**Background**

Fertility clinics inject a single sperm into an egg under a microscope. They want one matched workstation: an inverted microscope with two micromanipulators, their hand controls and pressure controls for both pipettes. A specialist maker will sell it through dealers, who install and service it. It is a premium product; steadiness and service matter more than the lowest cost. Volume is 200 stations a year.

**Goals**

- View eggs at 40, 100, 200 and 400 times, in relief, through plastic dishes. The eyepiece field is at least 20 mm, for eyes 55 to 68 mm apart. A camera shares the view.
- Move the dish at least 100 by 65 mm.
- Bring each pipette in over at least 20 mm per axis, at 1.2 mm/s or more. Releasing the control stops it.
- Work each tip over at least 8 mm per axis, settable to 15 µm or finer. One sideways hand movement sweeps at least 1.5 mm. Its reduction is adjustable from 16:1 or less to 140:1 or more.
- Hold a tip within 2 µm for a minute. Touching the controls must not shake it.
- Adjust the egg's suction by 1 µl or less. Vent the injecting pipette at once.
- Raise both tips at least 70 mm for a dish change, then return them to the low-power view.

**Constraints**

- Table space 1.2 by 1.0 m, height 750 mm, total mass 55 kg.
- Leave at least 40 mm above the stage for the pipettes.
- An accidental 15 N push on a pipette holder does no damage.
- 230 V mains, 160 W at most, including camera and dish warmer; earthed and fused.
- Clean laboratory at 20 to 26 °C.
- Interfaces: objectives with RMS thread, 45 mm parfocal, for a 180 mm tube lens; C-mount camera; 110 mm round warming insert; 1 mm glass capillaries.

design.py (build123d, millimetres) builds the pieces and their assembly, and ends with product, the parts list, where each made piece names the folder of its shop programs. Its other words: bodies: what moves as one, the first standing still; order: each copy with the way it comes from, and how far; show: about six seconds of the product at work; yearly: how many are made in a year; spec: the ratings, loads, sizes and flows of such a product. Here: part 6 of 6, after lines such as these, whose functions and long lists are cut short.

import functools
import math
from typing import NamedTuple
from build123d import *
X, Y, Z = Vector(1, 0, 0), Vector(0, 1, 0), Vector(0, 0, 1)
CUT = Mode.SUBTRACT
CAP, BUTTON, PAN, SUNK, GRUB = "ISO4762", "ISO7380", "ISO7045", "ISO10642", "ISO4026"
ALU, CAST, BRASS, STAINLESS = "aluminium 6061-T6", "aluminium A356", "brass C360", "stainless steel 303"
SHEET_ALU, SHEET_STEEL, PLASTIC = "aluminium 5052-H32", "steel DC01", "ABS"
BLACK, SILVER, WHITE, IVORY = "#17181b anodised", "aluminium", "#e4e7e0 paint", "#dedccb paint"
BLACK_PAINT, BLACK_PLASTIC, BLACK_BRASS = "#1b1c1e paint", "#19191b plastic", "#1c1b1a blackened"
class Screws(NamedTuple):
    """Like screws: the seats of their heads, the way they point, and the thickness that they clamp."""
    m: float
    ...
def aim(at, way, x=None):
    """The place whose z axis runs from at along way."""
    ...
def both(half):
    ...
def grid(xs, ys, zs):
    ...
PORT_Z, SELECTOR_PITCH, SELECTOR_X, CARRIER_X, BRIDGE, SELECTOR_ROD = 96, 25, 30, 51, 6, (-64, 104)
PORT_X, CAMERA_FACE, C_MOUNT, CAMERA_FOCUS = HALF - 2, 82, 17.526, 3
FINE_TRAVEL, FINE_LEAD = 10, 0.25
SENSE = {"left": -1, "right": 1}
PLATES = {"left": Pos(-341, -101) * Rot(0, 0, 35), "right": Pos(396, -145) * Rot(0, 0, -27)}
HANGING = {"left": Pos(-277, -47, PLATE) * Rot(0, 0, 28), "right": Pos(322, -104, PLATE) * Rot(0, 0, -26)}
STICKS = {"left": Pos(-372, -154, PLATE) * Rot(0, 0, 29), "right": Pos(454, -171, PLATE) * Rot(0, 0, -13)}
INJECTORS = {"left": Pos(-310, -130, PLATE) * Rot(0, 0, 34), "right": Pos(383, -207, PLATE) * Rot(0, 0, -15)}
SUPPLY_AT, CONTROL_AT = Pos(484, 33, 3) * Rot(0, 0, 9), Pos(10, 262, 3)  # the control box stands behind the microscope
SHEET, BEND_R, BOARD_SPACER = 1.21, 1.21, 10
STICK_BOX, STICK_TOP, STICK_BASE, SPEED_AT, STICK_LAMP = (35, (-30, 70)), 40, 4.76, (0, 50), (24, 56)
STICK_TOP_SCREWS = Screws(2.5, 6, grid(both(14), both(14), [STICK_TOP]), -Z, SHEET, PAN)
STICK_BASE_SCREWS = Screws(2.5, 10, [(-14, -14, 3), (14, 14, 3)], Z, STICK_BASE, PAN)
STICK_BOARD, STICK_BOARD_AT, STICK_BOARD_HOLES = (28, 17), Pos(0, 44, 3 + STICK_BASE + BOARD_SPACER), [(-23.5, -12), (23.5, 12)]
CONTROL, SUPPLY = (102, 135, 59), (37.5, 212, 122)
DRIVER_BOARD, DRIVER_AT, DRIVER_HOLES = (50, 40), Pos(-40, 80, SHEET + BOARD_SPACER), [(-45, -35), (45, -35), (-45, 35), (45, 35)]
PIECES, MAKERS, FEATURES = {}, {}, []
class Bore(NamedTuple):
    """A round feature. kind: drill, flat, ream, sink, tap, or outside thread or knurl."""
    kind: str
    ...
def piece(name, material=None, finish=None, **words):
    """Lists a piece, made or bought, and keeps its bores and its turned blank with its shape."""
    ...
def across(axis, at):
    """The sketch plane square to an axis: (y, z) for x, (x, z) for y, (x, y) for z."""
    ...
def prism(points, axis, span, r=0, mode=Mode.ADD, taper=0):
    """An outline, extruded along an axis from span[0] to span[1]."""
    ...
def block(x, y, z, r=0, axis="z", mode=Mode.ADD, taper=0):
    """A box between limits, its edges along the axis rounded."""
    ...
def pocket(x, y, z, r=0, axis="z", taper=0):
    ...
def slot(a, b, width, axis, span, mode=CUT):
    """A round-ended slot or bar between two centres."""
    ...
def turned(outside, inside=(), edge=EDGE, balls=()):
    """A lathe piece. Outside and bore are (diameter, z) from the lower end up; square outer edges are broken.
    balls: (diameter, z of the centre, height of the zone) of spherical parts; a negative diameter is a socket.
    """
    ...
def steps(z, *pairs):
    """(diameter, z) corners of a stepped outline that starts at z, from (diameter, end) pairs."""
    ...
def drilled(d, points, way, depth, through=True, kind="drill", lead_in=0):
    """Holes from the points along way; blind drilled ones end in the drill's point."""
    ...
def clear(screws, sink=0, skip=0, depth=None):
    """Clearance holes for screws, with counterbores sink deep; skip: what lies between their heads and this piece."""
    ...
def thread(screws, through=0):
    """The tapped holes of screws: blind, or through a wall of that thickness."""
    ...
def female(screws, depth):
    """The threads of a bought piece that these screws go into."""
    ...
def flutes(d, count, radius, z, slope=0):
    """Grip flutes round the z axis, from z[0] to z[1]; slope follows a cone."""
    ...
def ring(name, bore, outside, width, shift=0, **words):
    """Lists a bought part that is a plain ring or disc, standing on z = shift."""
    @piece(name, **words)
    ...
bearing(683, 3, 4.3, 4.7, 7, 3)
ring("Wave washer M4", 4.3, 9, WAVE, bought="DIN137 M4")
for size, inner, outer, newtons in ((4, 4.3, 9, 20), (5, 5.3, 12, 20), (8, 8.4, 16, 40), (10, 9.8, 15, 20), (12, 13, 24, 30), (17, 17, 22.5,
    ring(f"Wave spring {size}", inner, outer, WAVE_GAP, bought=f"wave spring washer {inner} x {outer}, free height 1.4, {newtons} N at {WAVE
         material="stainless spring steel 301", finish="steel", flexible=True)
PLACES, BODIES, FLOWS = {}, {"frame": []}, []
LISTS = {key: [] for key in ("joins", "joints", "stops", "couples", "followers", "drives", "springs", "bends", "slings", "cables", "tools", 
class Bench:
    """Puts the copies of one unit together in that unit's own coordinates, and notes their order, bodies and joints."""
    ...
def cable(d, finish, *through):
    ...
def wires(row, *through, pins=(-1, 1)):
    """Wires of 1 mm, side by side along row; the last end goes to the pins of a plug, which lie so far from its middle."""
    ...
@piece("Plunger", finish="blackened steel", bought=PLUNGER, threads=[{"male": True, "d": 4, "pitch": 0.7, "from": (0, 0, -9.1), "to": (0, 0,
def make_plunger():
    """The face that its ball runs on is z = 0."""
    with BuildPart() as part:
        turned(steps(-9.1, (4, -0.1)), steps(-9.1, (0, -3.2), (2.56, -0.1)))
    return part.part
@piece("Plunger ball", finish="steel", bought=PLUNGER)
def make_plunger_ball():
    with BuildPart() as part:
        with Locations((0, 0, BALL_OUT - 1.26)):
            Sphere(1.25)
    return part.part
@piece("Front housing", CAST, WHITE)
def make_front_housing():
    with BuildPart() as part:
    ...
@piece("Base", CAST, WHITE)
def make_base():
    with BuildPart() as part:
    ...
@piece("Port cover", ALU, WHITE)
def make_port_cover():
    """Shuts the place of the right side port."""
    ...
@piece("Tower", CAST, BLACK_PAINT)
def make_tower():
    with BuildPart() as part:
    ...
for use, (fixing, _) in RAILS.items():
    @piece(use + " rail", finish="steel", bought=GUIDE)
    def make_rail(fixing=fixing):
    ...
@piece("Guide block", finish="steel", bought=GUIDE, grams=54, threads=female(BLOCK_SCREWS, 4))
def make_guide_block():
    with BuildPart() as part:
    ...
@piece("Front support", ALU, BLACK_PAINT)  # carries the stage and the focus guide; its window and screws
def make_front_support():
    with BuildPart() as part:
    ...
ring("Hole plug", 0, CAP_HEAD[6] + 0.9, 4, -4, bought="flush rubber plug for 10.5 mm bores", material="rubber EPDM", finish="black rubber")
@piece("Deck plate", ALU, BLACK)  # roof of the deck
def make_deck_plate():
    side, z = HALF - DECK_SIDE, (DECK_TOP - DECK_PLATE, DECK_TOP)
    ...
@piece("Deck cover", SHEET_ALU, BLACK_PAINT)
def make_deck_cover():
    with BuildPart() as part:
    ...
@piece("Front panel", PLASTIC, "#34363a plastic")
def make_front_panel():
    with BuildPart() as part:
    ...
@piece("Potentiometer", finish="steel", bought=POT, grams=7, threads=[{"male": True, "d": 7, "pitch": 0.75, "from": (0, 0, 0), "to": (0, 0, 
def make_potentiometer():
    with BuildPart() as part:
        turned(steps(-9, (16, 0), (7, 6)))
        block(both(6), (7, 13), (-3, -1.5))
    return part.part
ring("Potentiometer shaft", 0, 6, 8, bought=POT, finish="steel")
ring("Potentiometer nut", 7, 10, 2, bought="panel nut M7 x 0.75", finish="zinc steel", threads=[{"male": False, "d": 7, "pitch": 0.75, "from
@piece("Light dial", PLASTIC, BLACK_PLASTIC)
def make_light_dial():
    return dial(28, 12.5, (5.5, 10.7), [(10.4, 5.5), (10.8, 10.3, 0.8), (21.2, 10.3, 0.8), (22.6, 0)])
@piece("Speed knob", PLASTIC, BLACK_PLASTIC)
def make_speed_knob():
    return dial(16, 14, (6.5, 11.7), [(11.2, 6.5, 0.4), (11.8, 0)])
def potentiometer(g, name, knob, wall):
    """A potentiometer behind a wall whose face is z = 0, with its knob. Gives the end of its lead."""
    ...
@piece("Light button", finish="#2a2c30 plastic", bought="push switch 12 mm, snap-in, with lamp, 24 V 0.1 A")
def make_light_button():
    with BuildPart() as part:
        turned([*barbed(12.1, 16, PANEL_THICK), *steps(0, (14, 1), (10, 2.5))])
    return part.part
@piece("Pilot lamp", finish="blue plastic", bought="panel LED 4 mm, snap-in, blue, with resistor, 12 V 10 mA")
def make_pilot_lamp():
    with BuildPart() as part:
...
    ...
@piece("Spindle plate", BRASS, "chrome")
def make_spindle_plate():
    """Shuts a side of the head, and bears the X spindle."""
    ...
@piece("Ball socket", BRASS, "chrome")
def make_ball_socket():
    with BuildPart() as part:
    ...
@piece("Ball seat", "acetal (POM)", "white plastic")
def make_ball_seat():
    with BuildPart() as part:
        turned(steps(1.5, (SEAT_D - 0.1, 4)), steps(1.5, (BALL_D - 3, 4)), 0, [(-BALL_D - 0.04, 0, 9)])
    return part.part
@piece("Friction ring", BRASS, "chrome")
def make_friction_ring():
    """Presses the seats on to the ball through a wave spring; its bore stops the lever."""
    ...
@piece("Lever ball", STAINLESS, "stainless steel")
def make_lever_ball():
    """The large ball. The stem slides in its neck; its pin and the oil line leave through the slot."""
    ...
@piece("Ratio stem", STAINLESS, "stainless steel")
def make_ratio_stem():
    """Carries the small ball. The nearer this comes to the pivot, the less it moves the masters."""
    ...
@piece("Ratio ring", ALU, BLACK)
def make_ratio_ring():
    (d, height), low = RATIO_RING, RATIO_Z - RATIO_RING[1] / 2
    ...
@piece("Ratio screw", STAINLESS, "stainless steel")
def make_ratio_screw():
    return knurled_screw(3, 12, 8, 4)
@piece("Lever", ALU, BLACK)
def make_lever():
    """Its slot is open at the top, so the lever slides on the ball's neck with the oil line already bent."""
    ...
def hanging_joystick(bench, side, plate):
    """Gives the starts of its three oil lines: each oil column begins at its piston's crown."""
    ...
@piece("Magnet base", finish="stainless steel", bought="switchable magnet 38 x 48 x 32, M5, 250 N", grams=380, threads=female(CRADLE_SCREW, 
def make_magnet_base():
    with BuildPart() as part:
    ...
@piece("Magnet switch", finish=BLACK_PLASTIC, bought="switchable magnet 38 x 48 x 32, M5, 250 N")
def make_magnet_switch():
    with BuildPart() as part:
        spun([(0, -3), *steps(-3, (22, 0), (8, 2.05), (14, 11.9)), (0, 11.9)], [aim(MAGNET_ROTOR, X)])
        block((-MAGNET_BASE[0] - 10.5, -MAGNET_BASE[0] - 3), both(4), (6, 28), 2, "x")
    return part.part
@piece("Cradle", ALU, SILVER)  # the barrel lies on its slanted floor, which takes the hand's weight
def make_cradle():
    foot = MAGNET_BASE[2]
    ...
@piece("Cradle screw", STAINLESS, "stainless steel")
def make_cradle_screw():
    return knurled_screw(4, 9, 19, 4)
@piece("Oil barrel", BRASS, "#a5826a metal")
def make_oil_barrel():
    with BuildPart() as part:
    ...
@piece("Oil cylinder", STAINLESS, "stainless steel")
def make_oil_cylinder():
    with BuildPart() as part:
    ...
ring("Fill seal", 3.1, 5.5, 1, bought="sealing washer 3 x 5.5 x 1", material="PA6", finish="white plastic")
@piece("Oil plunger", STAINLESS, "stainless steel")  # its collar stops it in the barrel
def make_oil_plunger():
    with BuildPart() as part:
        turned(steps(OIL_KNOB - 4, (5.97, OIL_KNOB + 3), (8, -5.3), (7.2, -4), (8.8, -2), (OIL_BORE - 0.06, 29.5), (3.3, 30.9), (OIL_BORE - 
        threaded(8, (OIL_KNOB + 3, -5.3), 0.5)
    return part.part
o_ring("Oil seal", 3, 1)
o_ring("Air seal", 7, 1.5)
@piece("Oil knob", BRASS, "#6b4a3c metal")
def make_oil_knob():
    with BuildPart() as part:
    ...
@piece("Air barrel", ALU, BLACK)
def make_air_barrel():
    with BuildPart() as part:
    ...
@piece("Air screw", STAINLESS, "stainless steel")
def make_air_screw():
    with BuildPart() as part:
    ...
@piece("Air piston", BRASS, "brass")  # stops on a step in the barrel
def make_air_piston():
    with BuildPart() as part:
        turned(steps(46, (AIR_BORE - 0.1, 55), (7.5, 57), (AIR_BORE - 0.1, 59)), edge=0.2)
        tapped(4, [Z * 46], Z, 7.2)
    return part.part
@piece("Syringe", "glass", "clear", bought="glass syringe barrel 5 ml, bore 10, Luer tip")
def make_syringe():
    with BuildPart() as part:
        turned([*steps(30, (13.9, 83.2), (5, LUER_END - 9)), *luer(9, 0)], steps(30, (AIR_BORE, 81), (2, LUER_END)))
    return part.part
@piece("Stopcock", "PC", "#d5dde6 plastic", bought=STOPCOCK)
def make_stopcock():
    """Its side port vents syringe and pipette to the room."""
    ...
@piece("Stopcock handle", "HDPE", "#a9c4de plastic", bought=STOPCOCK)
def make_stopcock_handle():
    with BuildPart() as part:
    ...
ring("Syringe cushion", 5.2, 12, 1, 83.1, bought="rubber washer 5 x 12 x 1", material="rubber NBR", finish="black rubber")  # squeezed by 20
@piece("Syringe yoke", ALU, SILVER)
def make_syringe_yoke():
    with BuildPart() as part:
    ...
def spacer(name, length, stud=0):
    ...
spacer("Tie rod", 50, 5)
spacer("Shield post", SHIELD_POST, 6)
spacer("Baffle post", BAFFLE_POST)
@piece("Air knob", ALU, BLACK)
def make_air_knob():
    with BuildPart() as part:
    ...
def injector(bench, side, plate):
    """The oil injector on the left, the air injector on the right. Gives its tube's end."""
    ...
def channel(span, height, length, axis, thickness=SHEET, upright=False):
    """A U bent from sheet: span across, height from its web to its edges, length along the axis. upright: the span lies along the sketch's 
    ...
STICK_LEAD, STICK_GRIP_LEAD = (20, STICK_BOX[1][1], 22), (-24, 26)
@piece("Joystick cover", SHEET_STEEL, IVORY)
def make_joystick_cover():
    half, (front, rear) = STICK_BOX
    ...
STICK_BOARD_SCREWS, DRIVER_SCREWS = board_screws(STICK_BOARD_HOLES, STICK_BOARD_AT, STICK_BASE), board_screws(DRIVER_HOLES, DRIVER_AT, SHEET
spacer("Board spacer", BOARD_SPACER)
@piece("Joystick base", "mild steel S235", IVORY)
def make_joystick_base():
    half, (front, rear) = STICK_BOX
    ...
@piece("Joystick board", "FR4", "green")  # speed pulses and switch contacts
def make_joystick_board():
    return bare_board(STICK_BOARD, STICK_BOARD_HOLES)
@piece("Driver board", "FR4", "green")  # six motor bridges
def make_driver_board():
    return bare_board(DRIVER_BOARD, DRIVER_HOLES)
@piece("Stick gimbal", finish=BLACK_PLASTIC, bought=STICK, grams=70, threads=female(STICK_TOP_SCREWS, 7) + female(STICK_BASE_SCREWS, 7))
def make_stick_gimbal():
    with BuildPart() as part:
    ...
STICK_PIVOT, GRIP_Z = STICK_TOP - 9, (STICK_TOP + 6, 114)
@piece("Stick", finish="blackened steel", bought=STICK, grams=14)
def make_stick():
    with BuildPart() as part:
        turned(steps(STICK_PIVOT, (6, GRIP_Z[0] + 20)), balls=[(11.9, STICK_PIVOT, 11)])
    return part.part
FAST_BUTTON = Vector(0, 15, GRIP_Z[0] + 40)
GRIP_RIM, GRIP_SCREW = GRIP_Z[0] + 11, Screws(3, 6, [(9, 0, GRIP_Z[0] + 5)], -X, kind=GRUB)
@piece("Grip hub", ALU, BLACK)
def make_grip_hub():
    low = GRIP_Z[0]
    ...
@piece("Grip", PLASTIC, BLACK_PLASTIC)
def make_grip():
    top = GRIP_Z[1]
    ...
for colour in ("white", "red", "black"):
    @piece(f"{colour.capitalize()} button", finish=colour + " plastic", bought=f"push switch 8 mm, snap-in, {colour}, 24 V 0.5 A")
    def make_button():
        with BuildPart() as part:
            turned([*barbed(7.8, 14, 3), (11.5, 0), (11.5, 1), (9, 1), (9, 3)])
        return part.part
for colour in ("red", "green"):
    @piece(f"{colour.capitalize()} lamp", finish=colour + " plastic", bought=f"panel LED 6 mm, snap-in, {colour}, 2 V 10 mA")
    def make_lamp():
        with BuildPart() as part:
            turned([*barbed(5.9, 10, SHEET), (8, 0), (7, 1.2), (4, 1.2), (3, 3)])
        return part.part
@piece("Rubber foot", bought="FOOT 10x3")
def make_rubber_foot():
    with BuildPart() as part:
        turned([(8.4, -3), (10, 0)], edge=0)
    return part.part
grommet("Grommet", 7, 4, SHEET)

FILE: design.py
SOCKET_HOLE, SOCKET_PINS, PLUG_FACE, PLUG_END = 12.2, -10, 4, 44


def fine_m12(male, z):
    return [{"male": male, "d": 12, "pitch": 1, "from": (0, 0, z[0]), "to": (0, 0, z[1])}]


def connector(name, poles, lead):
    """An M12 x 1 panel socket to IEC 61076-2 and its plug, on a wall whose face is z = 0."""
    @piece(name + " socket", finish="nickel", bought=f"M12 panel socket, {poles}", grams=9, threads=fine_m12(True, (0, 10)))
    def make_socket():
        with BuildPart() as part:
            turned(steps(SOCKET_PINS, (10, -SHEET - 3), (15, -SHEET), (12, 10)))
        return part.part

    @piece(name + " plug", finish=BLACK_PLASTIC, bought=f"M12 plug, {poles}, with cable grip", grams=14, threads=fine_m12(False, (PLUG_FACE, 10)))
    def make_plug():
        with BuildPart() as part:
            turned([*steps(PLUG_FACE, (15, 15), (13.5, 34)), (lead + 3, PLUG_END)], steps(PLUG_FACE, (12, 10), (0, 24), (lead, PLUG_END)))
            flutes(1.5, 16, 7.9, (PLUG_FACE, 15))
        return part.part


connector("Drive", "8 poles, A-coded, 2 A", 4)
connector("Stick", "12 poles, A-coded, 1.5 A", 4)
connector("Cord", "4 poles, T-coded, 12 A", 7)
connector("Remote", "5 poles, B-coded, 4 A", 4)
ring("Socket nut", 12, 15, 2.5, bought="panel nut M12 x 1", finish="nickel", threads=fine_m12(False, (0, 2.5)))


def plug_in(g, name, at):
    """A socket in a box's rear wall, and the plug on it. Gives the last points of the plug's cable."""
    s = g.at(aim(at, Y))
    s.put(name + " socket", -Z, travel=14)
    s.put("Socket nut", travel=12)
    s.put(name + " plug", travel=10)
    return [s.end(Z * PLUG_END, -Z), s.end(Z * 24, -Z)]


def mount_board(g, name, at, screws):
    g.step([g.copy("Board spacer", Pos(p + Z * screws[1].grip)) for p in screws[1].seats], Z)
    g.screw(screws[1])
    g.put(name, Z, at)
    g.screw(screws[0])


def electric_joystick(bench, side, plate):
    g, stick = bench.aside(), side + " stick"
    base = g.put("Joystick base")
    shaft = g.unit("Stick gimbal", "Stick", stick, Z)[1]
    g.screw(STICK_BASE_SCREWS)
    mount_board(g, "Joystick board", STICK_BOARD_AT, STICK_BOARD_SCREWS)
    c = g.aside()
    cover = c.put("Joystick cover")
    pot = potentiometer(c.at(Pos(*SPEED_AT, STICK_TOP) * Rot(0, 0, 90)), side + " speed knob", "Speed knob", SHEET)
    c.fix("Red lamp", cover, "snap", Z, Pos(*STICK_LAMP, STICK_TOP))
    c.put("Grommet", Y, aim(STICK_LEAD, Y))
    c.put("Grommet", Z, Pos(*STICK_GRIP_LEAD, STICK_TOP))
    g.fit(c, stick + " cover", Z)
    g.screw(STICK_TOP_SCREWS)
    hub = g.put("Grip hub", body=stick)
    g.screw(GRIP_SCREW, stick)
    grip = g.fix("Grip", hub, "glue", body=stick)
    for x, colour in zip(both(7), ("White", "Red")):  # Z up and down
        g.fix(colour + " button", grip, "snap", Z, Pos(x, 0, GRIP_Z[1]), stick)
    g.fix("Black button", grip, "snap", Y, aim(FAST_BUTTON, Y), stick)  # it holds the pulse line low: full speed while it is held
    feet = [g.fix("Rubber foot", base, "glue", -Z, Pos(at)) for at in grid(both(STICK_BOX[0] - 6.5), (STICK_BOX[1][0] + 6.5, STICK_BOX[1][1] - 6.5), [3])]
    g.joint(stick, "ball", stick, Z * STICK_PIVOT, Z, holds_by=["Stick gimbal-" + shaft[-1], shaft], range={"tilt": both(8), "lean": both(8), "turn": both(1)})
    bench.fit(g, stick + " group", Z)
    for foot in feet:
        bench.join(foot, plate, "rests")
    board = STICK_BOARD_AT.position + Z * 2
    wires(g.way(Y), pot, g.end((-19, 50, 26)), g.end(board + Vector(-20, 6, 0), -Z), pins=(-2, 0, 2))
    wires(g.way(X), g.end((*STICK_LAMP, STICK_TOP - 10), -Z), g.end(board + Vector(14, 7, 0), -Z))
    wires(g.way(X), g.end((0, 18, 24), Y), g.end(board + Vector(0, -11, 0), -Z), pins=range(-4, 5, 2))
    buttons = g.end(board + Vector(-12.5, -11, 0), -Z)
    for x, pin in zip(both(7), both(1)):
        wires(g.way(X), g.end((x, 0, GRIP_Z[1] - 14), -Z, stick), g.end((0, 14, GRIP_Z[0] + 28), Y, stick), g.end((-22, 22, GRIP_Z[0] + 16)),
              g.end((*STICK_GRIP_LEAD, STICK_TOP + 4), -Z), g.end((*STICK_GRIP_LEAD, STICK_TOP - 4), -Z), buttons, pins=(-3, pin))
    wires(g.way(X), g.end(FAST_BUTTON - Y * 14, -Z, stick), g.end((0, 14, GRIP_Z[0] + 28), Y, stick), g.end((-22, 22, GRIP_Z[0] + 16)),
          g.end((*STICK_GRIP_LEAD, STICK_TOP + 4), -Z), g.end((*STICK_GRIP_LEAD, STICK_TOP - 4), -Z), buttons, pins=both(3))
    return [g.end(board + Vector(14, -5, 0), Z), g.end(STICK_LEAD, Y), g.end(Vector(STICK_LEAD) + Vector(0, 40, -8), Y)]


@piece("Rocker switch", finish=BLACK_PLASTIC, bought="SWITCH rocker")
def make_rocker_switch():
    with BuildPart() as part:
        block(both(9.5), both(6.35), (-11, 0))
        block(both(3.9), both(2.4), (-17.1, -11))
        block(both(10.5), both(7.5), (0, 2))
        prism([(-8.3, 2), (8.3, 2), (8.3, 5.1), (-8.3, 3)], "y", both(5))
    return part.part


@piece("Mains inlet", finish=BLACK_PLASTIC, bought="IEC 60320 C14 inlet with 2 A fuse, snap-in, 250 V", grams=18)
def make_mains_inlet():
    with BuildPart() as part:
        block(both(13.5), both(15.5), (-24, 0))
        block(both(15), both(17), (0, 2.5), 1)
        prism([(-13.5, -6), (13.5, -6), (14.1, -SHEET - 0.05), (-14.1, -SHEET - 0.05)], "y", both(5))
        pocket(both(12), (-4, 12), (-14, 2.5), 3)
    return part.part


def box_posts(size):
    """Screws into the four posts that tie floor and lid together."""
    half, depth, height = size
    seats = grid(both(half - 9), (10, depth - 10), [0])
    return Screws(3, 6, seats, Z, SHEET, PAN), Screws(3, 6, [(x, y, height) for x, y, _ in seats], -Z, SHEET, PAN)


def earth_point(size, lid=False):
    """Where an earth stud's head lies flush in the floor or the lid."""
    return Vector(size[0] - 22, size[1] - 14, size[2] * lid)


def box_chassis(size, switch, inlet, module):
    """Floor, front and rear of a box, whose origin is the middle of its front edge."""
    half, depth, height = size
    channel((0, depth), (0, height - SHEET - 0.2), both(half - SHEET - BEND_R), "x")
    pocket((switch[0] - 6.45, switch[0] + 6.45), (0, SHEET), (switch[1] - 9.6, switch[1] + 9.6))
    pocket((inlet[0] - 13.6, inlet[0] + 13.6), (depth - SHEET, depth), (inlet[1] - 15.6, inlet[1] + 15.6))
    for screws in (box_posts(size)[0], module):
        clear(screws)
    drilled(3, [earth_point(size)], Z, SHEET)


CONTROL_SWITCH, CONTROL_INLET, CONTROL_LAMPS = (72, 27), (62, 30), grid((-64, -4), [0], [36])
CONTROL_LEADS = grid((-78, -56, -34, -12), [CONTROL[1]], [34])
# Two blocks along each edge between floor and lid take a screw through each
CORNER, CORNER_PLACES = 10, [Pos(side * (CONTROL[0] - SHEET), y, SHEET) * Rot(0, 0, 90 - 90 * side) for side in both(1) for y in (36, 97)]
CORNER_SCREWS = Screws(3, 5, [(-6, 0, -SHEET)], Z, SHEET, PAN), Screws(3, 5, [(SHEET, 0, 8)], -X, SHEET, PAN)
MODULE_SCREWS = Screws(3, 5, grid([45], (40, 85), [0]), Z, SHEET, PAN)
SUPPLY_SWITCH, SUPPLY_INLET, SUPPLY_DIAL, SUPPLY_LAMPS = (-17, 27), (0, 36), (17, 0, 28), grid([17], [0], (64, 75))
SUPPLY_LEADS = grid(both(10), [SUPPLY[1]], [90])
DIMMER_SCREWS = Screws(3, 5, grid([0], (55, 155), [0]), Z, SHEET, PAN)
SUPPLY_SLITS = [(x, z) for x in both(28) for z in (46, 64, 82)]
SUPPLY_FRONT_SCREWS = Screws(3, 5, grid(both(29), [0], (11, 112)), Y, SHEET, PAN)
SUPPLY_VENTS = [(y, z) for y in range(22, 190, 35) for z in range(14, 110, 7)]
spacer("Control post", round(CONTROL[2] - 2 * SHEET, 2))
spacer("Supply post", round(SUPPLY[2] - 2 * SHEET, 2))
ring("Earth stud", 0, 3, 10, bought="STUD M3x10")
ring("Earth lug", 3.2, 6, 0.6, bought="ring terminal M3, tinned", material="copper", finish="tin")
ring("Earth washer", 3.2, 6, 0.4, bought="serrated lock washer DIN 6798 A 3.2", finish="zinc steel")
ring("Earth nut", 3, 5.5, 2.4, bought="ISO4032 M3")


@piece("Corner block", BRASS, "nickel", bought="threaded corner block M3, 10 x 10 x 12", threads=female(CORNER_SCREWS[0], 4.6) + female(CORNER_SCREWS[1], 4.6))
def make_corner_block():
    with BuildPart() as part:
        block((-CORNER, 0), both(CORNER / 2), (0, 12))
        for screws in CORNER_SCREWS:
            thread(screws)
    return part.part


@piece("Control chassis", SHEET_STEEL, IVORY)
def make_control_chassis():
    with BuildPart() as part:
        box_chassis(CONTROL, CONTROL_SWITCH, CONTROL_INLET, MODULE_SCREWS)
        drilled(6, CONTROL_LAMPS, Y, SHEET)
        drilled(SOCKET_HOLE, CONTROL_LEADS, -Y, SHEET)
        clear(DRIVER_SCREWS[1])
        for place in CORNER_PLACES:
            clear(CORNER_SCREWS[0].on(place))
    return part.part


@piece("Control lid", SHEET_STEEL, IVORY)
def make_control_lid():
    with BuildPart() as part:
        channel(both(CONTROL[0]), (CONTROL[2], 0), (0, CONTROL[1]), "y")
        clear(box_posts(CONTROL)[1])
        for place in CORNER_PLACES:
            clear(CORNER_SCREWS[1].on(place))
        drilled(3, [earth_point(CONTROL, True)], -Z, SHEET)
    return part.part


def vented_angle(x, z, length):
    """An L bent from sheet, whose corner is (x[1], z[0]); its upright wall has the vents."""
    s, t = math.copysign(SHEET, x[1]), math.copysign(SHEET, z[1] - z[0])
    prism([(x[0], z[0]), (x[1], z[0], BEND_R + SHEET), (x[1], z[1]), (x[1] - s, z[1]), (x[1] - s, z[0] + t, BEND_R), (x[0], z[0] + t)], "y", length)
    with BuildSketch(across("x", x[1])) as vents:
        with Locations([(y + 14, z) for y, z in SUPPLY_VENTS]):
            SlotOverall(30, 2.6)
    extrude(vents.sketch, SHEET, both=True, mode=CUT)


@piece("Supply chassis", SHEET_STEEL, IVORY)
def make_supply_chassis():
    (half, depth, height), inset = SUPPLY, BEND_R + SHEET
    with BuildPart() as part:
        vented_angle((half - 2 * inset, half), (0, height - SHEET - 0.2), (inset, depth - inset))
        box_chassis(SUPPLY, SUPPLY_SWITCH, SUPPLY_INLET, DIMMER_SCREWS)
        drilled(6, SUPPLY_LAMPS, Y, SHEET)
        drilled(7.3, [SUPPLY_DIAL], Y, SHEET)
        clear(SUPPLY_FRONT_SCREWS)
        drilled(SOCKET_HOLE, SUPPLY_LEADS, -Y, SHEET)
        for x, z in SUPPLY_SLITS:
            slot((x, z), (x, z + 12), 2, "y", (0, SHEET))
    return part.part


@piece("Supply lid", SHEET_STEEL, "#cfcfca paint")
def make_supply_lid():
    with BuildPart() as part:
        vented_angle((SUPPLY[0], -SUPPLY[0]), (SUPPLY[2], 0), (0, SUPPLY[1]))
        clear(box_posts(SUPPLY)[1])
        drilled(3, [earth_point(SUPPLY, True)], -Z, SHEET)
    return part.part


def power_module(name, x, y, height, screws, **words):
    @piece(name, finish="zinc steel", threads=female(screws, 5), **words)
    def make_power_module():
        with BuildPart() as part:
            block(x, y, (SHEET, SHEET + height), 1)
            thread(screws)
        return part.part


power_module("Power module", (20, 71), (28, 96), 28, MODULE_SCREWS, bought="enclosed power supply 100-240 V to 6 V 2.5 A 15 W", grams=130)
power_module("Lamp dimmer", both(24), (30, 180), 90, DIMMER_SCREWS, bought="enclosed dimmable lamp power supply 230 V to 12 V 8.4 A 100 W, current-limited output, with thermal fuse", grams=850)


def earth_stud(g, sheet, at, way):
    """A stud that is clinched into the bare sheet before painting. Gives the place where its lead leaves the lug."""
    s = g.at(aim(at, way))
    s.fix("Earth stud", sheet, "press", -Z, travel=12)
    for name, z in (("Earth washer", 0), ("Earth lug", 0.4), ("Earth nut", 1)):
        s.put(name, Z, Pos(0, 0, SHEET + z), travel=10)
    return at + way * (SHEET + 1.2) - Y * 3


def box(g, kind, size, switch, inlet, module, screws, front=None):
    """The chassis with switch, inlet, power module, earth stud, posts and feet, and its mains wiring. front: screws in its front."""
    half, depth, _ = size
    chassis = g.put(kind + " chassis")
    stud = earth_stud(g, chassis, earth_point(size), Z)
    if front:
        g.screw(front)
        g.step([g.copy("Nut M3", aim(Vector(p) + Y * SHEET, Y, Z)) for p in front.seats], Y, 6)
    g.fix("Rocker switch", chassis, "snap", -Y, aim((switch[0], 0, switch[1]), -Y, Z))
    g.fix("Mains inlet", chassis, "snap", Y, aim((inlet[0], depth, inlet[1]), Y, X))
    g.put(module, travel=130)
    g.screw(screws)
    floor = box_posts(size)[0]
    g.step([g.copy(kind + " post", Pos(Vector(p) + Z * SHEET)) for p in floor.seats], Z)
    g.screw(floor)
    for at in grid(both(half - 10), (24, depth - 26), [0]):
        g.fix("Rubber foot", chassis, "glue", -Z, Pos(at))
    LISTS["beside"].append(chassis)
    lane = half - 6
    rear = Vector(inlet[0], depth - 24, inlet[1])
    ends = {"Control": ((60, 28, 20), (55, 96, 20)), "Supply": ((-8, 30, 30), (-8, 180, 30))}[kind]
    side = math.copysign(lane, switch[0])
    cable(2, "brown plastic", g.end(rear + X * math.copysign(7, side), -Y), g.end((side, depth - 45, 38), -Y), g.end((side, 36, 38), -Y), g.end((switch[0], 17, switch[1] + 3), -Y))
    cable(2, "brown plastic", g.end((switch[0], 17, switch[1] - 3), Y), g.end(ends[0], Y))
    cable(2, "blue plastic", g.end(rear - Z * 6, -Y), g.end(ends[1], -Y))
    cable(2, "green plastic", g.end(rear + Vector(7, 0, -10), -Y), g.end(stud + Vector(0, -8, 4)), g.end(stud))
    return chassis


def close_box(g, kind, size):
    """The lid, with an earth lead of its own that is slack enough to lift it off."""
    lid = g.aside()
    top, low = earth_stud(lid, lid.put(kind + " lid"), earth_point(size, True), -Z), earth_point(size) + Vector(3, 0, SHEET + 1.2)
    g.fit(lid, kind.lower() + " lid", Z, size[2] + 10)
    g.screw(box_posts(size)[1])
    cable(2, "green plastic", g.end(low), g.end(low + Vector(4, -10, 8)), g.end((low + top) / 2 + Vector(12, -18, 0)), g.end(top + Vector(4, -8, -6)), g.end(top))


def control_box(bench):
    """Gives the ends of its four cables: left drive, left joystick, right joystick, right drive."""
    g = bench.aside(CONTROL_AT)
    chassis = box(g, "Control", CONTROL, CONTROL_SWITCH, CONTROL_INLET, "Power module", MODULE_SCREWS)
    mount_board(g, "Driver board", DRIVER_AT, DRIVER_SCREWS)
    board = DRIVER_AT.position + Z * 2
    wires(g.way(Y), g.end((20, 60, 20), -X), g.end(board + Vector(44, -20, 0), -Z), pins=both(2.54))
    for at in CONTROL_LAMPS:
        g.fix("Green lamp", chassis, "snap", -Y, aim(at, -Y))
        wires(g.way(X), g.end(Vector(at) + Y * 10, Y), g.end(Vector(at[0], board.Y - 35, board.Z), -Z))
    ends = []
    for at, name in zip(CONTROL_LEADS, ("Drive", "Stick", "Stick", "Drive")):
        ends.append([g.end(Vector(at) + Vector(0, PLUG_END + 26, -10)), *plug_in(g, name, at)])
        cable(3, "grey plastic", g.end(Vector(at) + Y * SOCKET_PINS, -Y), g.end((at[0], board.Y + 26, board.Z), -Z))
    for place in CORNER_PLACES:
        g.put("Corner block", Z, place)
        g.at(place).screw(CORNER_SCREWS[0])
    close_box(g, "Control", CONTROL)
    for place in CORNER_PLACES:
        g.at(place).screw(CORNER_SCREWS[1])
    bench.fit(g, "control box", Z)
    return ends


def lamp_supply(bench):
    """Gives the ends of the lamp's cord and of the stand's control lead."""
    g = bench.aside(SUPPLY_AT)
    chassis = box(g, "Supply", SUPPLY, SUPPLY_SWITCH, SUPPLY_INLET, "Lamp dimmer", DIMMER_SCREWS, SUPPLY_FRONT_SCREWS)
    pot = potentiometer(g.at(aim(SUPPLY_DIAL, -Y, X)), "supply dial", "Speed knob", SHEET)
    wires(g.way(Z), pot, g.end((17, 18, 50), Y), g.end((17, 30, 50), Y), pins=(-2, 0, 2))
    for at in SUPPLY_LAMPS:
        g.fix("Green lamp", chassis, "snap", -Y, aim(at, -Y))
        wires(g.way(X), g.end(Vector(at) + Y * 10, Y), g.end(Vector(at) + Y * 30, Y))
    ends = []
    for at, name in zip(SUPPLY_LEADS, ("Cord", "Remote")):
        ends.append([g.end(Vector(at) + Vector(-25, PLUG_END + 40, -10)), *plug_in(g, name, at)])
        if name == "Cord":  # the lamp's 8.4 A, on 1.5 mm2
            for x, colour in zip(both(2), ("red", "black")):
                cable(2.8, colour + " plastic", g.end(Vector(at) + Vector(x, SOCKET_PINS, 0), -Y), g.end((at[0] + x, 180, 86), -Y))
        else:  # 12 V, 0 V, the dial's wiper, the button and the pilot lamp
            wires(g.way(X), g.end(Vector(at) + Y * SOCKET_PINS, -Y), g.end((at[0], 180, 84), -Y), pins=range(-4, 5, 2))
    close_box(g, "Supply", SUPPLY)
    bench.fit(g, "lamp supply", Z)
    return ends


# ---------------------------------------------------------------- The station

BENCH = Bench()
panel_lead = stand(BENCH)
stage(BENCH)
lamp_lead = pillar(BENCH)
control_leads, supply_leads = control_box(BENCH), lamp_supply(BENCH)

# Rails: mains 230 V 1 A through each box's fused inlet and rocker switch, earthed on a stud.
# 6 V 2.5 A from the power module to the driver board: three double bridge chips of 2 A peak, a bridge for each gear motor (0.3 A, 0.7 A stalled),
# by the left and right drive cables. Stick switches, Z buttons, the fast button and the speed knob reach the chips' inputs by the joystick cables.
# No brakes and no encoders: the screws lock themselves, and a motor's clutch slips at its slide's end.
# The sticks spring back to off, and the rocker cuts all drives.
# 0 to 12 V 8.4 A from the lamp dimmer to the bulb by the black cord, on 1.5 mm2 all the way; the stand's dial and button reach the dimmer by the grey lead.
# Each of these six cables ends in a plug at its box, and each kind has its own number of poles.
# The camera has its own 12 V lead, and the warming plate its own lead to its controller. Each fine slide takes one oil line from its master cylinder.
cable(7, "black rubber", *lamp_lead, BENCH.end((110, 236, 420)), BENCH.end((147, 232, 287)), BENCH.end((234, 232, 177)), BENCH.end((340, 305, 112)), *supply_leads[0])
cable(4, "grey plastic", *panel_lead, BENCH.end((20, 248, 8)), BENCH.end((200, 240, 3)), BENCH.end((370, 345, 30)), *supply_leads[1])
CAMERA_BACK = -PORT_X - CAMERA_FACE - 82
cable(5, "black rubber", BENCH.end((CAMERA_BACK - 16, -8, PORT_Z + 4), -X, "camera"), BENCH.end((-290, 20, 70)), BENCH.end((-270, 140, 3)), BENCH.end((-240, 260, 3)))
cable(3, "black rubber", BENCH.end((CAMERA_BACK - 9, -11, PORT_Z - 13), -X, "camera"),
      *[BENCH.end(p) for p in ((-252, -11, 58), (-225, -8, 46), (-190, 10, 36), (-185, 120, 3), (-200, 260, 3))])
for (side, sense), drive_lead, stick_lead in zip(SENSE.items(), (0, 3), (1, 2)):
    drive, slaves, holder = manipulator(BENCH.at(body="pillar"), side)
    plate = BENCH.put("Side plate", Z, PLATES[side])
    LISTS["beside"].append(plate)
    masters = hanging_joystick(BENCH.at(HANGING[side]), side, plate)
    stick = electric_joystick(BENCH.at(STICKS[side]), side, plate)
    nose = injector(BENCH.at(INJECTORS[side]), side, plate)
    cable(4, "grey plastic", *drive, BENCH.end((sense * 132, 250, 200)), BENCH.end((sense * 135, 330, 40)), BENCH.end((sense * 110, 475, 6)), *control_leads[drive_lead])
    cable(4, "grey plastic", *stick, BENCH.end((sense * 385, 60, 3)), BENCH.end((sense * 250, 300, 3)), BENCH.end((sense * 100, 510, 3)), *control_leads[stick_lead])
    for k, axis in enumerate("xyz"):
        way = [BENCH.end((sense * x, y, z + 2.2 * k)) for x, y, z in ((250, 110, 60), (175, 190, 130), (172, 188, 270), (165, 140, 312))]
        cable(2, "white plastic", *masters[axis], *way, *slaves[axis])
        master_joint, ratio = (f"{side} z knob", FINE_LEAD / 360) if axis == "z" else (f"{side} {axis} piston", 1)
        BENCH.couple(f"{side} fine {axis}", master_joint, None, ratio=ratio, cable=True)
    # Each injector's tube hangs back in a loop, which pays out when the pillar is tilted
    arch = {"left": ((-232, 0, 421), (-270, 0, 390), (-283, 0, 330), (-300, 35, 190), (-340, 70, 130), (-395, 75, 70), (-422, 20, 63), (-403, -30, 66), (-368, -52, 72)),
            "right": ((252, 0, 448), (281, 0, 420), (298, 10, 300), (340, 55, 240), (425, 60, 180), (436, 20, 134), (424, -48, 88))}[side]
    cable(2, "white plastic", holder, *[BENCH.end(p) for p in arch], *nose)

# A made piece lists its own threads, outside and tapped
for name in PLACES:
    planned = [{"male": b.kind == "thread", "d": b.d, "pitch": b.pitch, "from": tuple(b.at), "to": tuple(b.at + b.way * b.depth)}
               for b in MAKERS[name]().features if isinstance(b, Bore) and b.pitch] if __name__ == "__main__" and "folder" in PIECES[name] else []
    PIECES[name].update({"threads": planned} if planned else {})


def copies(name):
    return [place * MAKERS[name]() for place in PLACES[name]]


if __name__ == "__main__":
    assembly = Compound(children=[
        *copies("Base"),  # Base
        *copies("Dowel pin 3x8"),  # Dowel pin 3x8
        *copies("Dowel pin 5x12"),  # Dowel pin 5x12
        *copies("Dowel pin 10x60"),  # Dowel pin 10x60
        *copies("Mirror seat"),  # Mirror seat
        *copies("Cap screw M4x10"),  # Cap screw M4x10
        *copies("Image mirror"),  # Image mirror
        *copies("Focus reducer"),  # Focus reducer
        *copies("Reducer output"),  # Reducer output
        *copies("Reducer input"),  # Reducer input
        *copies("Cap screw M4x14"),  # Cap screw M4x14
        *copies("Pinion"),  # Pinion
        *copies("Focus bush"),  # Focus bush
        *copies("Focus tube"),  # Focus tube
        *copies("Shaft bush"),  # Shaft bush
        *copies("Wave spring 48"),  # Wave spring 48
        *copies("Coarse knob"),  # Coarse knob
        *copies("Thread insert"),  # Thread insert
        *copies("Set screw M3x6"),  # Set screw M3x6
        *copies("Set screw M3x3"),  # Set screw M3x3
        *copies("Fine shaft"),  # Fine shaft
        *copies("Thrust washer"),  # Thrust washer
        *copies("Fine knob"),  # Fine knob
        *copies("Set screw M3x4"),  # Set screw M3x4
        *copies("Selector bridge"),  # Selector bridge
        *copies("Lens cell"),  # Lens cell
        *copies("Tube lens"),  # Tube lens
        *copies("Selector rail"),  # Selector rail
        *copies("Guide block"),  # Guide block
        *copies("Cap screw M3x8"),  # Cap screw M3x8
        *copies("Cap screw M5x6"),  # Cap screw M5x6
        *copies("Prism carrier"),  # Prism carrier
        *copies("Plain cube"),  # Plain cube
        *copies("Splitter cube"),  # Splitter cube
        *copies("Port prism"),  # Port prism
        *copies("Cap screw M4x12"),  # Cap screw M4x12
        *copies("Selector rod"),  # Selector rod
        *copies("Lever knob"),  # Lever knob
        *copies("Plunger"),  # Plunger
        *copies("Plunger ball"),  # Plunger ball
        *copies("Front support"),  # Front support
        *copies("Relay bracket"),  # Relay bracket
        *copies("First relay lens"),  # First relay lens
        *copies("Cap screw M3x12"),  # Cap screw M3x12
        *copies("Focus rail"),  # Focus rail
        *copies("Focus carriage"),  # Focus carriage
        *copies("Nosepiece arm"),  # Nosepiece arm
        *copies("Cap screw M4x16"),  # Cap screw M4x16
        *copies("Rack"),  # Rack
        *copies("Cap screw M3x14"),  # Cap screw M3x14
        *copies("Nosepiece"),  # Nosepiece
        *copies("Wave spring 8"),  # Wave spring 8
        *copies("Nosepiece pivot"),  # Nosepiece pivot
        *copies("Objective 4x"),  # Objective 4x
        *copies("Objective 10x"),  # Objective 10x
        *copies("Objective"),  # Objective
        *copies("Objective 40x"),  # Objective 40x
        *copies("Deck plate"),  # Deck plate
        *copies("Cap screw M5x30"),  # Cap screw M5x30
        *copies("Cap screw M6x70"),  # Cap screw M6x70
        *copies("Hole plug"),  # Hole plug
        *copies("Front housing"),  # Front housing
        *copies("Front panel"),  # Front panel
        *copies("Potentiometer"),  # Potentiometer
        *copies("Potentiometer shaft"),  # Potentiometer shaft
        *copies("Potentiometer nut"),  # Potentiometer nut
        *copies("Light dial"),  # Light dial
        *copies("Light button"),  # Light button
        *copies("Pilot lamp"),  # Pilot lamp
        *copies("Relay tube"),  # Relay tube
        *copies("Second relay lens"),  # Second relay lens
        *copies("Tower"),  # Tower
        *copies("Port cover"),  # Port cover
        *copies("Cap screw M3x10"),  # Cap screw M3x10
        *copies("Deck cover"),  # Deck cover
        *copies("Countersunk screw M3x10"),  # Countersunk screw M3x10
        *copies("Stand foot"),  # Stand foot
        *copies("Camera adapter"),  # Camera adapter
        *copies("Camera sleeve"),  # Camera sleeve
        *copies("Set screw M4x8"),  # Set screw M4x8
        *copies("Camera front"),  # Camera front
        *copies("Camera body"),  # Camera body
        *copies("Cable gland"),  # Cable gland
        *copies("Binocular plate"),  # Binocular plate
        *copies("Wave spring 18"),  # Wave spring 18
        *copies("Binocular hub"),  # Binocular hub
        *copies("Dowel pin 2x4"),  # Dowel pin 2x4
        *copies("Light tube"),  # Light tube
        *copies("Prism housing"),  # Prism housing
        *copies("Head splitter"),  # Head splitter
        *copies("Eye prism"),  # Eye prism
        *copies("Glass rod"),  # Glass rod
        *copies("Eyepiece sleeve"),  # Eyepiece sleeve
        *copies("Dioptre ring"),  # Dioptre ring
        *copies("Eyepiece"),  # Eyepiece
        *copies("Field lens"),  # Field lens
        *copies("Eye lens"),  # Eye lens
        *copies("Eyecup"),  # Eyecup
        *copies("Set screw M3x5"),  # Set screw M3x5
        *copies("Left prism housing"),  # Left prism housing
        *copies("Large eye prism"),  # Large eye prism
        *copies("Hub cap"),  # Hub cap
        *copies("Lower plate"),  # Lower plate
        *copies("Cap screw M6x16"),  # Cap screw M6x16
        *copies("Cap screw M4x6"),  # Cap screw M4x6
        *copies("Anchor block"),  # Anchor block
        *copies("Wire terminal"),  # Wire terminal
        *copies("Nut M2"),  # Nut M2
        *copies("Fixed way"),  # Fixed way
        *copies("Running way"),  # Running way
        *copies("Middle plate"),  # Middle plate
        *copies("Set screw M2.5x4"),  # Set screw M2.5x4
        *copies("Stage bar"),  # Stage bar
        *copies("Pulley washer"),  # Pulley washer
        *copies("Wire pulley"),  # Wire pulley
        *copies("Button screw M3x10"),  # Button screw M3x10
        *copies("Button screw M3x16"),  # Button screw M3x16
        *copies("Pulley spacer"),  # Pulley spacer
        *copies("Button screw M3x12"),  # Button screw M3x12
        *copies("Nut M3"),  # Nut M3
        *copies("Stalk sleeve"),  # Stalk sleeve
        *copies("Sleeve bush"),  # Sleeve bush
        *copies("Stalk tube"),  # Stalk tube
        *copies("Tube bush"),  # Tube bush
        *copies("Stage Y knob"),  # Stage Y knob
        *copies("Wave spring 10"),  # Wave spring 10
        *copies("Stalk collar"),  # Stalk collar
        *copies("Stalk shaft"),  # Stalk shaft
        *copies("Wire drum"),  # Wire drum
        *copies("Set screw M2x3"),  # Set screw M2x3
        *copies("Wave spring 5"),  # Wave spring 5
        *copies("Stage X knob"),  # Stage X knob
        *copies("Top plate"),  # Top plate
        *copies("Stage wing"),  # Stage wing
        *copies("Wire anchor"),  # Wire anchor
        *copies("Cap screw M2x6"),  # Cap screw M2x6
        *copies("Button screw M3x8"),  # Button screw M3x8
        *copies("Button screw M3x5"),  # Button screw M3x5
        *copies("Stage insert"),  # Stage insert
        *copies("Stage glass"),  # Stage glass
        *copies("Pillar foot"),  # Pillar foot
        *copies("Hinge damper"),  # Hinge damper
        *copies("Damper rotor"),  # Damper rotor
        *copies("Hinge bush"),  # Hinge bush
        *copies("Disc spring"),  # Disc spring
        *copies("Pillar"),  # Pillar
        *copies("Hinge pin"),  # Hinge pin
        *copies("Pillar lock"),  # Pillar lock
        *copies("Pillar cover"),  # Pillar cover
        *copies("Button screw M3x6"),  # Button screw M3x6
        *copies("Lift rail"),  # Lift rail
        *copies("Adapter plate"),  # Adapter plate
        *copies("Cap screw M6x12"),  # Cap screw M6x12
        *copies("Adapter leg"),  # Adapter leg
        *copies("Condenser carriage"),  # Condenser carriage
        *copies("Upper turret plate"),  # Upper turret plate
        *copies("Wave spring 12"),  # Wave spring 12
        *copies("Condenser turret"),  # Condenser turret
        *copies("Turret bush"),  # Turret bush
        *copies("Cell plunger"),  # Cell plunger
        *copies("Cell plunger pin"),  # Cell plunger pin
        *copies("Slit cell"),  # Slit cell
        *copies("Slit 40x"),  # Slit 40x
        *copies("Set screw M3x10"),  # Set screw M3x10
        *copies("Slit 10x"),  # Slit 10x
        *copies("Slit 20x"),  # Slit 20x
        *copies("Slit 4x"),  # Slit 4x
        *copies("Lower turret plate"),  # Lower turret plate
        *copies("Cap screw M5x12"),  # Cap screw M5x12
        *copies("Pan screw M2x3"),  # Pan screw M2x3
        *copies("Condenser body"),  # Condenser body
        *copies("Aperture iris"),  # Aperture iris
        *copies("Aperture lever"),  # Aperture lever
        *copies("Filter slider"),  # Filter slider
        *copies("Green filter"),  # Green filter
        *copies("Condenser mount"),  # Condenser mount
        *copies("Cap screw M3x20"),  # Cap screw M3x20
        *copies("Dowel pin 4x8"),  # Dowel pin 4x8
        *copies("Polariser ring"),  # Polariser ring
        *copies("Polariser"),  # Polariser
        *copies("Friction cord"),  # Friction cord
        *copies("Set screw M2x4"),  # Set screw M2x4
        *copies("Centring screw"),  # Centring screw
        *copies("Centring plunger"),  # Centring plunger
        *copies("Condenser nose"),  # Condenser nose
        *copies("Lens 50"),  # Lens 50
        *copies("Lamp arm"),  # Lamp arm
        *copies("Dowel pin 5x32"),  # Dowel pin 5x32
        *copies("Belt pulley"),  # Belt pulley
        *copies("Belt"),  # Belt
        *copies("Knob shaft"),  # Knob shaft
        *copies("Pinion shaft"),  # Pinion shaft
        *copies("Knob hub"),  # Knob hub
        *copies("Condenser knob"),  # Condenser knob
        *copies("Set screw M4x6"),  # Set screw M4x6
        *copies("Field iris"),  # Field iris
        *copies("Field lever"),  # Field lever
        *copies("Mirror bracket"),  # Mirror bracket
        *copies("Mirror"),  # Mirror
        *copies("Lamp head"),  # Lamp head
        *copies("Cap screw M4x30"),  # Cap screw M4x30
        *copies("Filter holder"),  # Filter holder
        *copies("Filter"),  # Filter
        *copies("Lamp house"),  # Lamp house
        *copies("Collector"),  # Collector
        *copies("Lamp lens"),  # Lamp lens
        *copies("Collector lens"),  # Collector lens
        *copies("Lens ring"),  # Lens ring
        *copies("Collector nut"),  # Collector nut
        *copies("Heat shield"),  # Heat shield
        *copies("Lamp socket"),  # Lamp socket
        *copies("Shield post"),  # Shield post
        *copies("Lamp grommet"),  # Lamp grommet
        *copies("Clinch nut"),  # Clinch nut
        *copies("Lamp grille"),  # Lamp grille
        *copies("Lamp terminal"),  # Lamp terminal
        *copies("Set screw M4x14"),  # Set screw M4x14
        *copies("Halogen bulb"),  # Halogen bulb
        *copies("Lamp door"),  # Lamp door
        *copies("Dowel pin 3x6"),  # Dowel pin 3x6
        *copies("Baffle post"),  # Baffle post
        *copies("Light baffle"),  # Light baffle
        *copies("Reflector"),  # Reflector
        *copies("Thumb screw"),  # Thumb screw
        *copies("Control chassis"),  # Control chassis
        *copies("Earth stud"),  # Earth stud
        *copies("Earth washer"),  # Earth washer
        *copies("Earth lug"),  # Earth lug
        *copies("Earth nut"),  # Earth nut
        *copies("Rocker switch"),  # Rocker switch
        *copies("Mains inlet"),  # Mains inlet
        *copies("Power module"),  # Power module
        *copies("Pan screw M3x5"),  # Pan screw M3x5
        *copies("Control post"),  # Control post
        *copies("Pan screw M3x6"),  # Pan screw M3x6
        *copies("Rubber foot"),  # Rubber foot
        *copies("Board spacer"),  # Board spacer
        *copies("Driver board"),  # Driver board
        *copies("Green lamp"),  # Green lamp
        *copies("Drive socket"),  # Drive socket
        *copies("Socket nut"),  # Socket nut
        *copies("Drive plug"),  # Drive plug
        *copies("Stick socket"),  # Stick socket
        *copies("Stick plug"),  # Stick plug
        *copies("Corner block"),  # Corner block
        *copies("Control lid"),  # Control lid
        *copies("Supply chassis"),  # Supply chassis
        *copies("Lamp dimmer"),  # Lamp dimmer
        *copies("Supply post"),  # Supply post
        *copies("Speed knob"),  # Speed knob
        *copies("Cord socket"),  # Cord socket
        *copies("Cord plug"),  # Cord plug
        *copies("Remote socket"),  # Remote socket
        *copies("Remote plug"),  # Remote plug
        *copies("Supply lid"),  # Supply lid
        *copies("Coarse body"),  # Coarse body
        *copies("Coarse rail"),  # Coarse rail
        *copies("Coarse block"),  # Coarse block
        *copies("Cap screw M1.6x8"),  # Cap screw M1.6x8
        *copies("Coarse slider"),  # Coarse slider
        *copies("Lead nut"),  # Lead nut
        *copies("Backlash spring"),  # Backlash spring
        *copies("Cap screw M1.6x4"),  # Cap screw M1.6x4
        *copies("Lead screw"),  # Lead screw
        *copies("Bearing shim"),  # Bearing shim
        *copies("Bearing 683 outer ring"),  # Bearing 683 outer ring
        *copies("Bearing 683 inner ring"),  # Bearing 683 inner ring
        *copies("Gear motor"),  # Gear motor
        *copies("Gear motor shaft"),  # Gear motor shaft
        *copies("End plate"),  # End plate
        *copies("Drive gear"),  # Drive gear
        *copies("Set screw M2x2.5"),  # Set screw M2x2.5
        *copies("Gear cap"),  # Gear cap
        *copies("Cap screw M2x12"),  # Cap screw M2x12
        *copies("Scale plate"),  # Scale plate
        *copies("Pan screw M1.6x3"),  # Pan screw M1.6x3
        *copies("Drive rail"),  # Drive rail
        *copies("Cap screw M2.5x6"),  # Cap screw M2.5x6
        *copies("Rail bracket"),  # Rail bracket
        *copies("Saddle"),  # Saddle
        *copies("Cap screw M2.5x5"),  # Cap screw M2.5x5
        *copies("Lift motor"),  # Lift motor
        *copies("Lift motor shaft"),  # Lift motor shaft
        *copies("Junction block"),  # Junction block
        *copies("Motor terminal"),  # Motor terminal
        *copies("Lead sleeve"),  # Lead sleeve
        *copies("Cable sleeve"),  # Cable sleeve
        *copies("Cap screw M2.5x8"),  # Cap screw M2.5x8
        *copies("Drive clamp"),  # Drive clamp
        *copies("Fine mount"),  # Fine mount
        *copies("Drive rod"),  # Drive rod
        *copies("Outer slider"),  # Outer slider
        *copies("Cap screw M2x5"),  # Cap screw M2x5
        *copies("Mini rail"),  # Mini rail
        *copies("Mini block"),  # Mini block
        *copies("Inner slider"),  # Inner slider
        *copies("Cap screw M2x4"),  # Cap screw M2x4
        *copies("Cylinder"),  # Cylinder
        *copies("Diaphragm"),  # Diaphragm
        *copies("Diaphragm ring"),  # Diaphragm ring
        *copies("Ferrule"),  # Ferrule
        *copies("Set screw M2x2"),  # Set screw M2x2
        *copies("Slave piston"),  # Slave piston
        *copies("Return spring"),  # Return spring
        *copies("Spring cap"),  # Spring cap
        *copies("Fine angle"),  # Fine angle
        *copies("Bar clamp"),  # Bar clamp
        *copies("Cap screw M3x16"),  # Cap screw M3x16
        *copies("Joint bar"),  # Joint bar
        *copies("Swivel"),  # Swivel
        *copies("Wave washer M4"),  # Wave washer M4
        *copies("Clamp nut"),  # Clamp nut
        *copies("Tilt plate"),  # Tilt plate
        *copies("Pipette holder"),  # Pipette holder
        *copies("Holder collar"),  # Holder collar
        *copies("Collar screw"),  # Collar screw
        *copies("Tube fitting"),  # Tube fitting
        *copies("Pipette gasket"),  # Pipette gasket
        *copies("Holder cap"),  # Holder cap
        *copies("Pipette"),  # Pipette
        *copies("Holder screw"),  # Holder screw
        *copies("Side plate"),  # Side plate
        *copies("Column"),  # Column
        *copies("Column ring"),  # Column ring
        *copies("Joystick arm"),  # Joystick arm
        *copies("Cap screw M8x40"),  # Cap screw M8x40
        *copies("Cap screw M3x6"),  # Cap screw M3x6
        *copies("Button screw M4x6"),  # Button screw M4x6
        *copies("Pot magnet"),  # Pot magnet
        *copies("Joystick head"),  # Joystick head
        *copies("Master bush"),  # Master bush
        *copies("Master spindle"),  # Master spindle
        *copies("Master piston"),  # Master piston
        *copies("Master knob"),  # Master knob
        *copies("Set screw M3x8"),  # Set screw M3x8
        *copies("X nut"),  # X nut
        *copies("Dowel pin 3x12"),  # Dowel pin 3x12
        *copies("X spindle"),  # X spindle
        *copies("Spindle plate"),  # Spindle plate
        *copies("Countersunk screw M3x8"),  # Countersunk screw M3x8
        *copies("Dowel pin 2x16"),  # Dowel pin 2x16
        *copies("Wave spring 4"),  # Wave spring 4
        *copies("X finger"),  # X finger
        *copies("Pan screw M2x6"),  # Pan screw M2x6
        *copies("Y finger"),  # Y finger
        *copies("Ball socket"),  # Ball socket
        *copies("Cap screw M2.5x12"),  # Cap screw M2.5x12
        *copies("Ball seat"),  # Ball seat
        *copies("Lever ball"),  # Lever ball
        *copies("Ratio stem"),  # Ratio stem
        *copies("Wave spring 17"),  # Wave spring 17
        *copies("Friction ring"),  # Friction ring
        *copies("Ratio ring"),  # Ratio ring
        *copies("Dowel pin 3x10"),  # Dowel pin 3x10
        *copies("Ratio screw"),  # Ratio screw
        *copies("Lever"),  # Lever
        *copies("Handle knob"),  # Handle knob
        *copies("Joystick base"),  # Joystick base
        *copies("Stick gimbal"),  # Stick gimbal
        *copies("Stick"),  # Stick
        *copies("Pan screw M2.5x10"),  # Pan screw M2.5x10
        *copies("Pan screw M3x8"),  # Pan screw M3x8
        *copies("Joystick board"),  # Joystick board
        *copies("Joystick cover"),  # Joystick cover
        *copies("Red lamp"),  # Red lamp
        *copies("Grommet"),  # Grommet
        *copies("Pan screw M2.5x6"),  # Pan screw M2.5x6
        *copies("Grip hub"),  # Grip hub
        *copies("Grip"),  # Grip
        *copies("White button"),  # White button
        *copies("Red button"),  # Red button
        *copies("Black button"),  # Black button
        *copies("Magnet base"),  # Magnet base
        *copies("Magnet switch"),  # Magnet switch
        *copies("Cradle"),  # Cradle
        *copies("Button screw M5x10"),  # Button screw M5x10
        *copies("Oil barrel"),  # Oil barrel
        *copies("Oil plunger"),  # Oil plunger
        *copies("Oil seal"),  # Oil seal
        *copies("Oil cylinder"),  # Oil cylinder
        *copies("Fill seal"),  # Fill seal
        *copies("Oil knob"),  # Oil knob
        *copies("Cradle screw"),  # Cradle screw
        *copies("Air barrel"),  # Air barrel
        *copies("Air screw"),  # Air screw
        *copies("Air piston"),  # Air piston
        *copies("Air seal"),  # Air seal
        *copies("Tie rod"),  # Tie rod
        *copies("Syringe"),  # Syringe
        *copies("Syringe cushion"),  # Syringe cushion
        *copies("Syringe yoke"),  # Syringe yoke
        *copies("Stopcock"),  # Stopcock
        *copies("Stopcock handle"),  # Stopcock handle
        *copies("Air knob"),  # Air knob
    ])

product = {
    "name": "ICSI micromanipulation workstation",
    "yearly": 200,
    "pieces": {name: PIECES[name] for name in PLACES},
    "bodies": BODIES,
    **{key: entries for key, entries in LISTS.items() if entries},
    "order": BENCH.order,
    "show": [
        {"move": {"left holder slide": 75, "right holder slide": 70, "left coarse x": 8, "right coarse x": 8, "left coarse y": 11, "right coarse y": -11,
                  "left coarse z": 6, "right coarse z": 11, "nosepiece": 60}, "seconds": 1},
        {"light": True, "move": {"stage x knob": 50, "stage y knob": 100, "coarse focus": -20, "condenser knobs": -80, "left y knob": 1800, "right y knob": -1800}, "seconds": 0.8},
        {"move": {"left coarse x": -2, "right coarse x": -1, "left coarse y": 0, "right coarse y": 0, "left coarse z": -6, "right coarse z": -2, "coarse focus": 0}, "seconds": 1},
        {"move": {"left y knob": 0, "right y knob": 0, "left z knob": -3600, "right z knob": -3600, "left x knob": 720, "left injector": -720}, "seconds": 0.8},
        {"move": {"left lever.tilt": 8, "right lever.tilt": -8}, "seconds": 0.4},
        {"move": {"left lever.tilt": 0, "right lever.tilt": 0, "left lever.lean": -8, "right lever.lean": 8}, "seconds": 0.4},
        {"move": {"right lever.lean": 0, "right x knob": -6480, "right injector": 1440}, "seconds": 0.8},
        {"move": {"right x knob": 7200, "right coarse x": 11, "right coarse z": 11}, "seconds": 0.8},
    ],
    "spec": {"grams": 48500, "volts": 230, "watts": 160, "flows": FLOWS},
}
